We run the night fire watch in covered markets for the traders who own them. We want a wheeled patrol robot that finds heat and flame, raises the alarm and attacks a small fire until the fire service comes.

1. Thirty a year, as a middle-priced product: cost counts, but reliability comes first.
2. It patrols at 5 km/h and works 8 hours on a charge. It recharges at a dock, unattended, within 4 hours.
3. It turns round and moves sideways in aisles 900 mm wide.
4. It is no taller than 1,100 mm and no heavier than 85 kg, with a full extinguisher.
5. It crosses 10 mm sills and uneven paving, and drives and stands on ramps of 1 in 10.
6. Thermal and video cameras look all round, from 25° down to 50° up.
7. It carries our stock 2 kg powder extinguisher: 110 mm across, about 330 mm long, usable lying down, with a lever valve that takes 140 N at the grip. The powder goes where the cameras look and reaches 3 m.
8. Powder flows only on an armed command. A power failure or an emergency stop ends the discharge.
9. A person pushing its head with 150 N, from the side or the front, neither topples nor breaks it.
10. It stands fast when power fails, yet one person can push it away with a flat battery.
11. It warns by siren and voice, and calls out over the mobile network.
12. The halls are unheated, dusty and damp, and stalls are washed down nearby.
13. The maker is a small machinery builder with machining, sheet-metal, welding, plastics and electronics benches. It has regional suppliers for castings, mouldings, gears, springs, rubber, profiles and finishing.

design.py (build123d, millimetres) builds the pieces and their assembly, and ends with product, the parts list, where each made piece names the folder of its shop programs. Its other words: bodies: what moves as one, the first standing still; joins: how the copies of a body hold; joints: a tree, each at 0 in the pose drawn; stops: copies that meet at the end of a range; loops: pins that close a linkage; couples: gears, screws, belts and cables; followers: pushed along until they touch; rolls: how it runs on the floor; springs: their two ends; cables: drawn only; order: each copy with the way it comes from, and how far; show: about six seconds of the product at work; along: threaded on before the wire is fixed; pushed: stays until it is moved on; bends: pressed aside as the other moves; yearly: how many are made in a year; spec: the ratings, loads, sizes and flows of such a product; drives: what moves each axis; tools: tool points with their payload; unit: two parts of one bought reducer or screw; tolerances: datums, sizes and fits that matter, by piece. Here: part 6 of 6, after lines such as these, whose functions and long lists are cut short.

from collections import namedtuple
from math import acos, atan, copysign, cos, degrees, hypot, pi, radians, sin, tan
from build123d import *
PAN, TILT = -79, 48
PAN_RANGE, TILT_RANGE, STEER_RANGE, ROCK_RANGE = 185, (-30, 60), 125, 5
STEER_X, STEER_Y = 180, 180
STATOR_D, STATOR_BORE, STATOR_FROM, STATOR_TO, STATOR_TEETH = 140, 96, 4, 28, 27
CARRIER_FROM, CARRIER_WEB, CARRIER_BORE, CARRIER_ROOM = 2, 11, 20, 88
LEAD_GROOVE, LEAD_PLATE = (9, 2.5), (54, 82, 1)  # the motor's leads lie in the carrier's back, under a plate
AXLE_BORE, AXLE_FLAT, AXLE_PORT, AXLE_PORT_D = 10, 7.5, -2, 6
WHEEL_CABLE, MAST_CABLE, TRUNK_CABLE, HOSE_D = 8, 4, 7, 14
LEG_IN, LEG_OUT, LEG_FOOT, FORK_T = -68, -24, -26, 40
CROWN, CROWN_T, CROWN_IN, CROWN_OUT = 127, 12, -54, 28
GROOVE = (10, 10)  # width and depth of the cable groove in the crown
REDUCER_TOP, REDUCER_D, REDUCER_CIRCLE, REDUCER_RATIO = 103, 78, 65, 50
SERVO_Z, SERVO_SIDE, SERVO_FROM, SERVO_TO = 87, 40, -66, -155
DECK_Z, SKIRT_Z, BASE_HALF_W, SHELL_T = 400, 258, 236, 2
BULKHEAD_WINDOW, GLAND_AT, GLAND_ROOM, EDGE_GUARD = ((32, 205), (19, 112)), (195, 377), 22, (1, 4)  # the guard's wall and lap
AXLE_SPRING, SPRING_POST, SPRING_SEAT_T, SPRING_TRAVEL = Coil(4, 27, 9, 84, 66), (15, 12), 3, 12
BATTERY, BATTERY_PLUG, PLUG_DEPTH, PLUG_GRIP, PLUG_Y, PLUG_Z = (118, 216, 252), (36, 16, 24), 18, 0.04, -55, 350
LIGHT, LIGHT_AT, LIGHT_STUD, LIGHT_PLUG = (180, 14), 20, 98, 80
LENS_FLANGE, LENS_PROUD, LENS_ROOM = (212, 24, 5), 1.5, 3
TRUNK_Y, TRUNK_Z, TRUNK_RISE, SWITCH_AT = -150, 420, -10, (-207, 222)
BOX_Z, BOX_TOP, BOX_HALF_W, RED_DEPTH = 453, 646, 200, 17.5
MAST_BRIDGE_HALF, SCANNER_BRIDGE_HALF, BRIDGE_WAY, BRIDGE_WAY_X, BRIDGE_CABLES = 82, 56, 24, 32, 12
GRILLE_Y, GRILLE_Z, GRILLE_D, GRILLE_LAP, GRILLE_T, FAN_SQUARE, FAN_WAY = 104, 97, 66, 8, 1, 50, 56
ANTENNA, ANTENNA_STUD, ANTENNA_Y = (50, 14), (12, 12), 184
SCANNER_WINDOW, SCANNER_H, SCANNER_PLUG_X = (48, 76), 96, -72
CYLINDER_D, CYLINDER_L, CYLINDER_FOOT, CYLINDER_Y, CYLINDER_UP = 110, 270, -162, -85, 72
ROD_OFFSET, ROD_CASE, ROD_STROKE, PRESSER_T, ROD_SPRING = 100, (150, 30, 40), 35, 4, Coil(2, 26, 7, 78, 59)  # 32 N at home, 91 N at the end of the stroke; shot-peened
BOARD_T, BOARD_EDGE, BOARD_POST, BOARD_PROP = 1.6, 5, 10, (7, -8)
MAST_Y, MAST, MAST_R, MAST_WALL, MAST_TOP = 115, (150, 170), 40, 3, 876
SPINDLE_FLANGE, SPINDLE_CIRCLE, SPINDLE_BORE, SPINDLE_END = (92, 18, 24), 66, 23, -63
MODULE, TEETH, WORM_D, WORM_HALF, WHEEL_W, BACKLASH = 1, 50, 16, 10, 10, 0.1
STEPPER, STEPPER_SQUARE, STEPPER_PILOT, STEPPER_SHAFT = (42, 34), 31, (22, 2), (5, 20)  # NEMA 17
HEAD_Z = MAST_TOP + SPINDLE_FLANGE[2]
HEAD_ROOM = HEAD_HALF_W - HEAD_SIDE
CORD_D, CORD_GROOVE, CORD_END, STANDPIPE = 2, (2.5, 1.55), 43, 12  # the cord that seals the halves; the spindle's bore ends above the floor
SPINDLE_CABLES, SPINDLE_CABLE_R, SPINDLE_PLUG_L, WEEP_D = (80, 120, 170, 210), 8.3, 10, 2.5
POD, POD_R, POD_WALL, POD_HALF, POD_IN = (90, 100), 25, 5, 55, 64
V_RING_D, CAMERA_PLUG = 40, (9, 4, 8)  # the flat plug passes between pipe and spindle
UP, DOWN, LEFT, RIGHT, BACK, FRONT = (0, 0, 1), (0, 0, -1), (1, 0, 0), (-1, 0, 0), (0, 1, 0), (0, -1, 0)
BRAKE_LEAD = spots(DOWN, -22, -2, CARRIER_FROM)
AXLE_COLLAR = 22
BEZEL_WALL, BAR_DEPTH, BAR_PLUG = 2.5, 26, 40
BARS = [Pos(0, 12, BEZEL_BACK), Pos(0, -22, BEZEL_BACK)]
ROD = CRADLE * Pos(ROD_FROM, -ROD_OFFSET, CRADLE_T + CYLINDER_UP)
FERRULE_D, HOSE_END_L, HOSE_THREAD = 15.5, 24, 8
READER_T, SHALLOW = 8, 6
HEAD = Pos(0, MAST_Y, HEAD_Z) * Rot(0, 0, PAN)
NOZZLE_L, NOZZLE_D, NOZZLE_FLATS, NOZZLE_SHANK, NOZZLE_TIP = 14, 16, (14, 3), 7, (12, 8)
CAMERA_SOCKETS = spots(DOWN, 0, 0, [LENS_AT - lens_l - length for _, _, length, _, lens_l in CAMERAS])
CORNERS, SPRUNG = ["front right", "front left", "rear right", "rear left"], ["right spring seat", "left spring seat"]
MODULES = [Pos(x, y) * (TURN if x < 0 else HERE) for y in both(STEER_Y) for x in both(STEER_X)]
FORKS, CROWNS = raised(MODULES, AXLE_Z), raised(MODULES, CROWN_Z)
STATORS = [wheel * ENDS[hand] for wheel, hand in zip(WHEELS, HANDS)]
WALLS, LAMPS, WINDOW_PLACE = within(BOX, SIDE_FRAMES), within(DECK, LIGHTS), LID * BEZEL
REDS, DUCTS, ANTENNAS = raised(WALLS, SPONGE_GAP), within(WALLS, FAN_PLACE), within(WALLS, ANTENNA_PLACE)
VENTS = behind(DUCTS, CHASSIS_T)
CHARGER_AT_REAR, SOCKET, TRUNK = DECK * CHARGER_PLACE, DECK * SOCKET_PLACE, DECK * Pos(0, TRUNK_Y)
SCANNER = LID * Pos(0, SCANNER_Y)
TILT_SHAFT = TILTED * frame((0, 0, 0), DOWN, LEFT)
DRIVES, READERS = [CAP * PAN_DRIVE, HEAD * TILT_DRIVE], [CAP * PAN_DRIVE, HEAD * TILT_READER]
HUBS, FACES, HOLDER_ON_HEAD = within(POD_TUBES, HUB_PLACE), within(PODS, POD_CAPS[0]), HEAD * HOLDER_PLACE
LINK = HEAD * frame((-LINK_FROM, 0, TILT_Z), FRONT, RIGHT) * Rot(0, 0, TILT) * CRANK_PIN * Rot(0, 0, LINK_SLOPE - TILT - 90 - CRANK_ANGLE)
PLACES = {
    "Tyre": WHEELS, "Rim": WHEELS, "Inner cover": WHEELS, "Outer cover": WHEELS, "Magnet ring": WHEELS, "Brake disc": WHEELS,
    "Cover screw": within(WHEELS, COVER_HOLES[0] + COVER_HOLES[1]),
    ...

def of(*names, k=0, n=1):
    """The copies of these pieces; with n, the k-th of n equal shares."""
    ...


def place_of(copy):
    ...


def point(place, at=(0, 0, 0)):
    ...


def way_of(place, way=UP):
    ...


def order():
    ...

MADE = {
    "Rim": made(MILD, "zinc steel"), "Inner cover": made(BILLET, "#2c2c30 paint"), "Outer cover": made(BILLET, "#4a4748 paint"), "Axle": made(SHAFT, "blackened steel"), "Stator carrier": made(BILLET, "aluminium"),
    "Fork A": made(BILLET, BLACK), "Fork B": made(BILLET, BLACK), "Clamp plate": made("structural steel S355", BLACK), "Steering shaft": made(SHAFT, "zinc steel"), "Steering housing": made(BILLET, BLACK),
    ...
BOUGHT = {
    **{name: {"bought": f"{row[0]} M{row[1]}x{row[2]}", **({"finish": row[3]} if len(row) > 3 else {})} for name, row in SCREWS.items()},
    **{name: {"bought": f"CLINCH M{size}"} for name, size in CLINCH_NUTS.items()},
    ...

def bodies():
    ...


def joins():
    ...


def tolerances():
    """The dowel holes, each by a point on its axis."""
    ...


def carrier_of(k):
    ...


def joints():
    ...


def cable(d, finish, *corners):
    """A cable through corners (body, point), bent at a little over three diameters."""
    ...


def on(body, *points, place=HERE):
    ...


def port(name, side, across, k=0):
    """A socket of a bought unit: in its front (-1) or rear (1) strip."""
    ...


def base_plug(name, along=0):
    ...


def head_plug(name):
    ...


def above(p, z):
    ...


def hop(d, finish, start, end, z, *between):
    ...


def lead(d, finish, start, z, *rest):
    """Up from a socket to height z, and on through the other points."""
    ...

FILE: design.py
# Rails:  25.6 V from the battery's load plug, through the 60 A main fuse. Switched by the contactor, it feeds four drivers, each through a 20 A fuse and two leads of 4 mm2. The 20 A
#         branch fuse feeds the base board; there, behind a 15 A fuse, the main switch pulls in a 16 A relay that feeds the trunk (7 A, 2.5 mm2), and through it the converter (4 A) and the
#         head board (3 A). Each thin branch has a fuse of its own: main switch, lights, controller, contactor coil and each brake 1 A, stop contacts and hand release 3 A on the base
#         board; the bus lead 1 A at the contactor; the stop channels 1 A at the converter. 12 V 10 A from the converter: computer, router, amplifier, fan and work lamp.
#         The computer's ports feed scanner, sonars, depth camera and inertial sensor, the router's the two cameras. All returns meet on the contactor's negative bus bar.
# Charge: 29 V, 20 A, on leads of 4 mm2. Electrodes and socket each reach the battery's charge plug through a fuse and a diode of the combiner, so neither is live from the battery or the other.
# Links:  CAN runs from the computer to the converter's terminal strip, and down the trunk to the base board and the four drivers. The router has an antenna behind each red cover.
# Drives: each driver runs one corner: its wheel cable holds three phases (10 A, 25 A peak), Hall sensors and brake; its servo cable three phases (3 A, 7 A peak) and the encoder.
#         The wheel cable is a robot cable for 360 degrees of twist a metre. It is held in the crown and in the bulkhead's gland, 0.55 m apart, and takes 230 degrees a metre at full lock;
#         its contacts are threaded through axle, shaft and gland before they go into their plug.
#         A bus cable from the base board brings CAN and the brake's 24 V. The head board runs both steppers (1.3 A) and the push rod (2 A), reads both encoders, and talks RS-232.
#         A camera's lead has its Ethernet plug at the router; its flat plug goes up through spindle and tilt shaft before the slit grommets go in.
# Brakes: they lift only while the controller asks for it and the contactor feeds the drivers, or while the release button on the mast is held. Two cores of the trunk lead to it, and it is fed
#         ahead of the main switch, or through the combiner's tap by a 24 V pack on the charging socket if the battery is flat.
# Stop:   each button opens two channels; they run through the trunk to the base board's two relays, whose contacts in series feed the contactor's coil and the brakes.
#         The first channel also holds the relay that feeds steppers and push rod and, through arming switch and door sensor, the rod's two relays. All three contacts lie in series:
#         when one opens, or the supply fails, the spring runs the rod home and the valve shuts.
def cables():
    power, signal, motor, data = "red rubber", "grey rubber", "black rubber", "blue rubber"
    runs, poles = [], list(enumerate((power, motor)))
    for k, corner in enumerate(CORNERS):
        x, y = point(MODULES[k])[:2]
        sx, sy, groove_z, loop, (gland_x, z) = x / STEER_X, y / STEER_Y, CROWN - GROOVE[1] / 2, LEG_IN - 26, GLAND_AT
        wheel_port, servo_port, servo = port("Motor driver", -sy, 0, k), port("Motor driver", sy, -22 * sx, k), point(CROWNS[k], (SERVO_TO + 20, 0, SERVO_Z + SERVO_SIDE / 2))
        runs += [cable(WHEEL_CABLE, motor, *on(corner + " fork", (AXLE_PORT, 0, 0), (loop, 0, 0), (loop, 0, 35), (LEG_IN - 7, 0, 80), (LEG_IN - 7, 0, groove_z), (0, 0, groove_z), place=FORKS[k]),
                       *on(carrier_of(k), (x, y, z), (8 * sx, y + 24 * sy, z), (8 * sx, y - 30 * sy, z)), *on("base", (gland_x * sx, y - 28 * sy, z), above(wheel_port, z), wheel_port)),
                 cable(5, motor, *on(carrier_of(k), servo, above(servo, 364)), *on("base", above(servo_port, 364), servo_port)),
                 hop(3, data, base_plug(f"driver {k + 1}"), port("Motor driver", -sy, -12 * sx, k), *((382, (80, 70 * sy), (-150, 70 * sy)), (315,))[k % 2])]
        for n, finish in poles:
            way = ((341 - 6 * n, (-170, (36 + 6 * n) * sy)), (392 - 5 * n, (-80, (40 + 6 * n) * sy), (150, (40 + 6 * n) * sy)))[k % 2]
            runs.append(hop(5, finish, port("Contactor", sy, (15 + 6 * n) * sx), port("Motor driver", -sy, (12 + 8 * n) * sx, k), *way))
        winding, hall, bed, mouth = STATOR_BORE / 2 + 4, -STATOR_BORE / 2 - 5, CARRIER_FROM + LEAD_GROOVE[1] / 2, AXLE_COLLAR / 2 + 2
        (brake_x, brake_y, _), (inner, outer) = BRAKE_LEAD[0].position, (LEAD_PLATE[0] / 2 - 2, LEAD_PLATE[1] / 2 + 2)
        for d, finish, *points in (*[(2.3, finish, (0, across, AXLE_PORT + up), (mouth, across, AXLE_PORT + up), (inner, 2 * across, bed), (outer, 2 * across, bed), (winding, 2 * across, 1.2))
                                     for finish, across, up in ((power, 1.3, -0.8), (motor, -1.3, -0.8), (data, 0, 1.4))],
                                   (2, signal, (0, 1.2, AXLE_PORT), (-mouth, 1.2, AXLE_PORT), (-inner, 2, bed), (-outer, 2, bed), (hall, 2, -1.5)),
                                   (1.5, signal, (0, -1.2, AXLE_PORT + 1.2), (brake_x, brake_y, AXLE_PORT + 1.2), (brake_x, brake_y, CARRIER_WEB))):
            runs.append(cable(d, finish, *on(corner + " fork", *points, place=STATORS[k])))  # three phases, the Hall lead and the brake's, potted in the axle's ports
    pole = lambda side, across, out=0: (side * (BATTERY[0] / 2 + BATTERY_PLUG[2] + out), PLUG_Y + across, PLUG_Z)
    fuse_in, minus, bus = port("Main fuse", -1, 0), port("Contactor", 1, -4), port("Contactor", 1, 7)
    runs += [cable(7, power, *on("base", pole(-1, -8), (fuse_in[0], PLUG_Y - 8, PLUG_Z), above(fuse_in, 315), fuse_in)),
             cable(7, motor, *on("base", pole(-1, 8), pole(-1, 8, 36), above(minus, PLUG_Z), minus)),
             hop(7, power, port("Main fuse", 1, 8), port("Contactor", -1, 7), 339),
             hop(4, power, port("Main fuse", 1, -8), base_plug("supply", -2.5), 380, (-130, -85), (70, -85)),
             hop(4, motor, port("Contactor", -1, -8), base_plug("supply", 2.5), 378, (-130, -30), (103, -30)),
             hop(3, signal, base_plug("contactor"), bus, 380, (99, 95), (-70, 95))]
    for k, lamp in enumerate(LAMPS):
        way = 2 * k - 1
        socket, out = (point(lamp, (LIGHT_PLUG, 0, LENS_FLANGE[2] + BOARD_T + z)) for z in (0, 16))
        runs.append(lead(3, signal, base_plug(f"light {k + 1}"), 356, (90, 108 * way, 356), (90, 200 * way, 356), *[(out[0], -216, 356)] * (way < 0), above(out, 356), out, socket))
    for (n, finish), electrode in zip(poles, sorted(PLACES["Electrode"], key=lambda p: p.position.X)):
        outlet, to_dock, to_socket = port("Charge combiner", -1, 7 * n - 7), port("Charge combiner", 1, 5 * n - 7.5), port("Charge combiner", 1, 5 * n + 2.5)
        inlet = [point(SOCKET, (6 * n - 3, 0, z)) for z in (-30 - 7 * n, -12)]
        runs += [cable(5, finish, *on("base", pole(1, 6 - 12 * n), pole(1, 6 - 12 * n, 26 + 9 * n), above(outlet, PLUG_Z), outlet)),
                 lead(5, finish, to_dock, 356, (to_dock[0], 135, 356), (electrode.position.X, 215, 356), point(electrode)),
                 lead(5, finish, to_socket, 362, (to_socket[0], 245 - 8 * n, 362), *inlet)]
    runs += [hop(3, power, port("Charge combiner", -1, 7), base_plug("rescue"), 315, (100, 40)),
             lead(3, signal, base_plug("main switch"), 369, (99, 140, 369), (-145, 195, 369), (*SWITCH_AT, 369), (*SWITCH_AT, DECK_Z - 18)),
             lead(TRUNK_CABLE, motor, base_plug("trunk"), 364, (99, TRUNK_Y, 364), (0, TRUNK_Y, 364), (0, TRUNK_Y, DECK_Z - 12))]

    trunk = port("Converter", -1, 38)
    runs += [cable(TRUNK_CABLE, motor, *on("base", (0, TRUNK_Y + 34, TRUNK_Z), (0, TRUNK_RISE, TRUNK_Z), (0, TRUNK_RISE, 536), above(trunk, 536), trunk)),
             hop(4, power, port("Converter", 1, -38), port("Computer", -1, -70), 550), hop(3, power, port("Converter", 1, 38), port("Router", -1, -35), 524, (-10, 70), (10, 100)),
             hop(3, power, port("Converter", 1, 28), port("Amplifier", -1, 10), 566, (-30, 70), (100, 90)), hop(4, power, port("Converter", -1, 24), head_plug("supply"), 548),
             hop(4, data, port("Computer", 1, 70), port("Router", 1, -35), 550), hop(3, signal, port("Computer", 1, 60), port("Amplifier", 1, 0), 560),
             hop(3, signal, port("Computer", -1, 70), head_plug("computer"), 545), hop(3, signal, port("Computer", -1, 60), port("Inertial sensor", 1, 0), 545),
             hop(3, signal, port("Door sensor", 1, 0), head_plug("door"), 512), hop(3, "yellow rubber", port("Converter", -1, 10), head_plug("stop"), 556),
             lead(3, motor, head_plug("push rod"), 585, (100, CYLINDER_Y - ROD_OFFSET, 585), point(ROD, (130, 0, ROD_CASE[2] / 2)))]
    for n, finish in poles:
        speaker, fan = point(VENTS[1], (3 * n, -8, 25)), point(VENTS[0], (-3 * n, 0, 15))
        runs += [lead(2, finish, port("Amplifier", -1, 3 * n - 10), 596, (-140, speaker[1], 596), (-168, speaker[1], 596), (-168, speaker[1], BOX_Z + GRILLE_Z + 15), speaker),
                 lead(2, finish, port("Converter", 1, 18 + 3 * n), 572, (60, 60 - 3 * n, 572), (160, *fan[1:]), fan)]
    runs.append(hop(4, data, port("Converter", 1, -26), port("Computer", -1, -56), 548))  # CAN
    for k, antenna in enumerate(ANTENNAS):
        end, out = (point(antenna, (0, 0, -ANTENNA_STUD[1] - z)) for z in (0, 14))
        runs.append(lead(3, motor, port("Router", 1, 35 - 12 * k), (out[2], 600)[k], *[(70, 60, 600), above(out, 600)] * k, out, end))
    scanner = point(SCANNER, (SCANNER_PLUG_X, 0, -6))
    runs.append(lead(5, data, port("Computer", -1, 28), 602, above(scanner, 602), scanner))
    for bar, x, d, finish, source in ((BARS[0], BAR_PLUG, 3, data, port("Computer", -1, 50)), (BARS[1], BAR_PLUG - 1.5, 2, power, port("Converter", -1, -10)), (BARS[1], BAR_PLUG + 1.5, 2, motor, port("Converter", -1, -6))):
        end, out = point(WINDOW_PLACE * bar, (x, 0, 0)), point(WINDOW_PLACE * bar, (x, 0, -10 - 3 * d))
        runs.append(lead(d, finish, source, 602, above(out, 602), out, end))
    for k, sonar in enumerate(PLACES["Sonar"]):
        end, out = point(sonar, (0, 0, -18)), point(sonar, (0, 0, -30))
        aside = [(-75, out[1], out[2])] * (k == 1)  # round the sensor window
        runs.append(lead(3, signal, port("Computer", 2 * (k // 3) - 1, 10 - 8 * (k % 3)), 607, above([*aside, out][0], 607), *aside, out, end))
    for k, button in enumerate(PLACES["Stop button"]):
        end, out = point(button, (0, 0, -30)), point(button, (0, 0, -50))
        runs.append(lead(4, "yellow rubber", port("Converter", 1, 8 * k - 10), out[2], (out[0], 150, out[2]), out, end))

    def up_mast(start, z, side, angle):
        """Through one of the bridge's two grommets; to the right one, round the powder hose."""
        x, y, _ = point(Pos(side * BRIDGE_WAY_X, MAST_Y) * Rot(0, 0, angle), (BRIDGE_CABLES / 2, 0, 0))
        return on("base", start, above(start, z - 30 * (hypot(start[0] - x, start[1] - y) < 25)), *[(0, MAST_Y - 32, z)] * (side < 0), (x, y, z), (x, y, BOX_TOP + 20))

    stepper, reader = point(PLACES["Stepper case"][0], (0, STEPPER[0] / 2, 26)), point(READERS[0], (0, 35, READER_T))
    runs += [cable(MAST_CABLE, motor, *up_mast(head_plug("pan motor"), 584, -1, 90), *on("base", above(stepper, 690), stepper)),
             cable(MAST_CABLE, signal, *up_mast(head_plug("pan encoder"), 590, -1, 0), *on("base", (-22, MAST_Y - 45, 680), (40, MAST_Y - 45, 740), (45, MAST_Y - 10, 785), above(reader, 815), reader))]
    for k, (name, depth) in enumerate((("Rocker switch", 17), ("Mast lamp", 14))):
        end, out = point(PLACES[name][0], (0, 0, -depth)), point(PLACES[name][0], (0, 0, -depth - 13))
        runs.append(cable(MAST_CABLE, signal, *up_mast(head_plug(("arming switch", "lamp")[k]), 594 + 4 * k, -1, 180 + 90 * k),
                          *on("base", (out[0], out[1] - 25 * k, 690), (out[0], out[1] - 25 * k, 750 + 35 * k), out, end)))
    end, out = (point(PLACES["Release button"][0], (0, 0, -depth)) for depth in (14, 27))
    runs.append(lead(MAST_CABLE, signal, port("Converter", 1, 12), 613, (-75, 70, 613), (-BRIDGE_WAY_X, MAST_Y, 613), (-BRIDGE_WAY_X, MAST_Y, 705), (-BRIDGE_WAY_X, MAST_Y + 25, 705),
                     above(out, 705), out, end))

    def through_spindle(start, z, k, hole):
        """Two slack turns round the powder pipe take the pan; in the spindle, pipe and cables turn together."""
        at = lambda r, turn, height: (r * cos(radians(turn)), MAST_Y + r * sin(radians(turn)), height)
        last = 680 + SPINDLE_CABLES[hole] + PAN
        coil = [at(28, turn, 682 + 5 * k + turn / 14) for turn in (80 + (last - 80) * n / 12 for n in range(13))]
        return up_mast(start, z, 1, (90, 0, 180, 270)[k]) + on("base", *coil) + on("head", *[at(SPINDLE_CABLE_R, last + 40, height) for height in (MAST_TOP + SPINDLE_END - 18, HEAD_Z + STANDPIPE + 9)])

    for k, way in enumerate((1, -1)):
        side, beside, plug = 2.2 * way, -25.5 * way, CAMERA_SOCKETS[k].position.Z - CAMERA_PLUG[2]
        runs.append(cable(MAST_CABLE, data, *through_spindle(port("Router", -1, 10 * k), 574 + 6 * k, 2 - k, 1 + k), *on("head", (-15 - 7 * k, 2, 44), place=HEAD),
                          *on("pods", (30, side, -12), (0, side, -12), (0, side, way * 35), (0, 0, way * 52), place=TILT_SHAFT),
                          *on("pods", (beside, 0, -POD_HALF), (beside, 0, -2 * POD_HALF), (0, 0, -2 * POD_HALF), (0, 0, plug), place=FACES[k])))
    runs += [cable(MAST_CABLE, motor, *through_spindle(head_plug("tilt motor"), 568, 3, 0), *on("head", (-22, 26, 32), (-22, 42, 45), (-5, 42, 45), place=HEAD)),
             cable(MAST_CABLE, signal, *through_spindle(head_plug("tilt encoder"), 578, 0, 3), *on("head", (-17, -10, 52), (-HEAD_ROOM + READER_T, -10, 52), place=HEAD))]
    outlet, inlet = (point(PLACES[name][0], (0, 0, HOSE_END_L)) for name in ("Hose coupling", "Hose end"))
    runs.append(cable(HOSE_D, "black rubber", *on("base", outlet, (outlet[0], 10, outlet[2]), (outlet[0], MAST_Y, 550), above(inlet, 550), inlet)))
    return runs


def spring(copy, under, over, coil):
    return {"copy": copy, "from": [under, point(place_of(copy))], "to": [over, point(place_of(copy), (0, 0, coil.fitted_length))]}


def steering(*angles):
    return {corner + " steering": angle for corner, angle in zip(CORNERS, angles)}


product = {
    "name": "Fire patrol robot",
    "yearly": 30,
    "pieces": {**{name: {"folder": name.lower().replace(" ", "_"), **piece} for name, piece in MADE.items()}, **BOUGHT},
    "bodies": bodies(),
    "joins": joins(),
    "tolerances": tolerances(),
    "joints": joints(),
    "stops": [{"joint": "rock", "at": way * ROCK_RANGE, "between": ["Axle beam-2", buffer]} for way, buffer in zip((-1, 1), of("Buffer"))],
    "couples": [*[{"follows": corner + " rotor", "drive": corner + " steering", "ratio": REDUCER_RATIO, "between": of("Servo rotor", "Reducer hub", k=k, n=4), "unit": True} for k, corner in enumerate(CORNERS)],
                *[{"follows": name + " worm", "drive": name, "ratio": way * TEETH, "between": of("Worm", "Worm wheel", k=k, n=2)} for k, (name, way) in enumerate((("pan", 1), ("tilt", -1)))]],
    "loops": [{"between": ["nozzle link", "nozzle"], "at": point(PLACES["Link screw"][0]), "axis": way_of(LINK)}],
    "followers": [{"joint": "valve", "between": ["Valve lever-1", "Pressing plate-1"], "toward": -1}, {"joint": "stop ball", "between": ["Stop ball-1", "Pan spindle-1"], "pushed": True},
                  *[{"joint": name, "between": [lower_seat, "Axle beam-2"], "toward": -1} for name, lower_seat in zip(SPRUNG, of("Spring seat")[::2])]],
    "springs": [*[spring(copy, name, "base", AXLE_SPRING) for copy, name in zip(of("Axle spring"), SPRUNG)], spring("Rod spring-1", "base", "push rod", ROD_SPRING)],
    "bends": [[boot, "Floor-1"] for boot in of("Boot", k=1, n=2)] + [[buffer, "Axle beam-2"] for buffer in of("Buffer")],
    "drives": [*[{"joint": corner + " wheel", "by": of("Hub stator", "Magnet ring", k=k, n=4), "rated": 5, "peak": 12, "speed": 725, "brake": True} for k, corner in enumerate(CORNERS)],
               *[{"joint": corner + " steering", "by": of("Servo case", "Servo rotor", k=k, n=4), "rated": 8, "peak": 20, "speed": 180} for k, corner in enumerate(CORNERS)],
               *[{"joint": name, "by": of("Stepper case", "Stepper rotor", k=k, n=2), "rated": 3, "peak": 5, "speed": speed} for k, (name, speed) in enumerate((("pan", 45), ("tilt", 30)))],
               {"joint": "push rod", "by": of("Push rod case", "Push rod"), "rated": 300, "peak": 400, "speed": 12}],
    "tools": [{"on": "Nozzle-1", "at": point(PLACES["Nozzle"][0], (0, 0, NOZZLE_L)), "payload_kg": 0}],  # the 2 kg of powder ride in the box, and count with the cylinder
    "rolls": {"along": list(FRONT), "wheels": [[corner + " wheel", f"Tyre-{k + 1}"] for k, corner in enumerate(CORNERS)]},
    "cables": cables(),
    "order": order(),
    "show": [{"move": {"roll": 500, "pan": -PAN + 60, "tilt": -TILT}, "seconds": 2},
             {"move": {"pan": -PAN - 130, "tilt": 10}, "seconds": 1.5},
             {"move": {**steering(45, -45, -45, 45), "pan": -PAN, "tilt": -TILT - 15}, "seconds": 1.2}, {"light": True, "seconds": 0.3},
             {"move": {"push rod": ROD_STROKE}, "seconds": 0.8},
             {"move": {**steering(0, 0, 0, 0), "push rod": 0, "pan": 0, "tilt": 0}, "seconds": 1.2}],
    "spec": {"size": [None, None, 1100], "grams": 85000, "volts": 25.6, "watts": 150, "run_hours": 8,
             "flows": [{"of": "dry powder", "bar": 14, "in": point(PLACES["Hose end"][0], (0, 0, 22)), "out": point(PLACES["Nozzle"][0], (0, 0, NOZZLE_L - 2)), "bore": 5.5}],
             "loads": [{"joint": "push rod", "newtons": 400}, {"on": "Tyre-1", "newtons": 660, "way": list(UP)},
                       *[{"on": "Pod tube-1", "newtons": 150, "way": list(way)} for way in (RIGHT, BACK)]],  # stall, a kerb at 3 g, a hand from the side and from the front
             "work": [{"drive": "push rod", "by": "motor", "out": "valve", "travel": 18, "newtons": 12000, "rated": 300}]}}
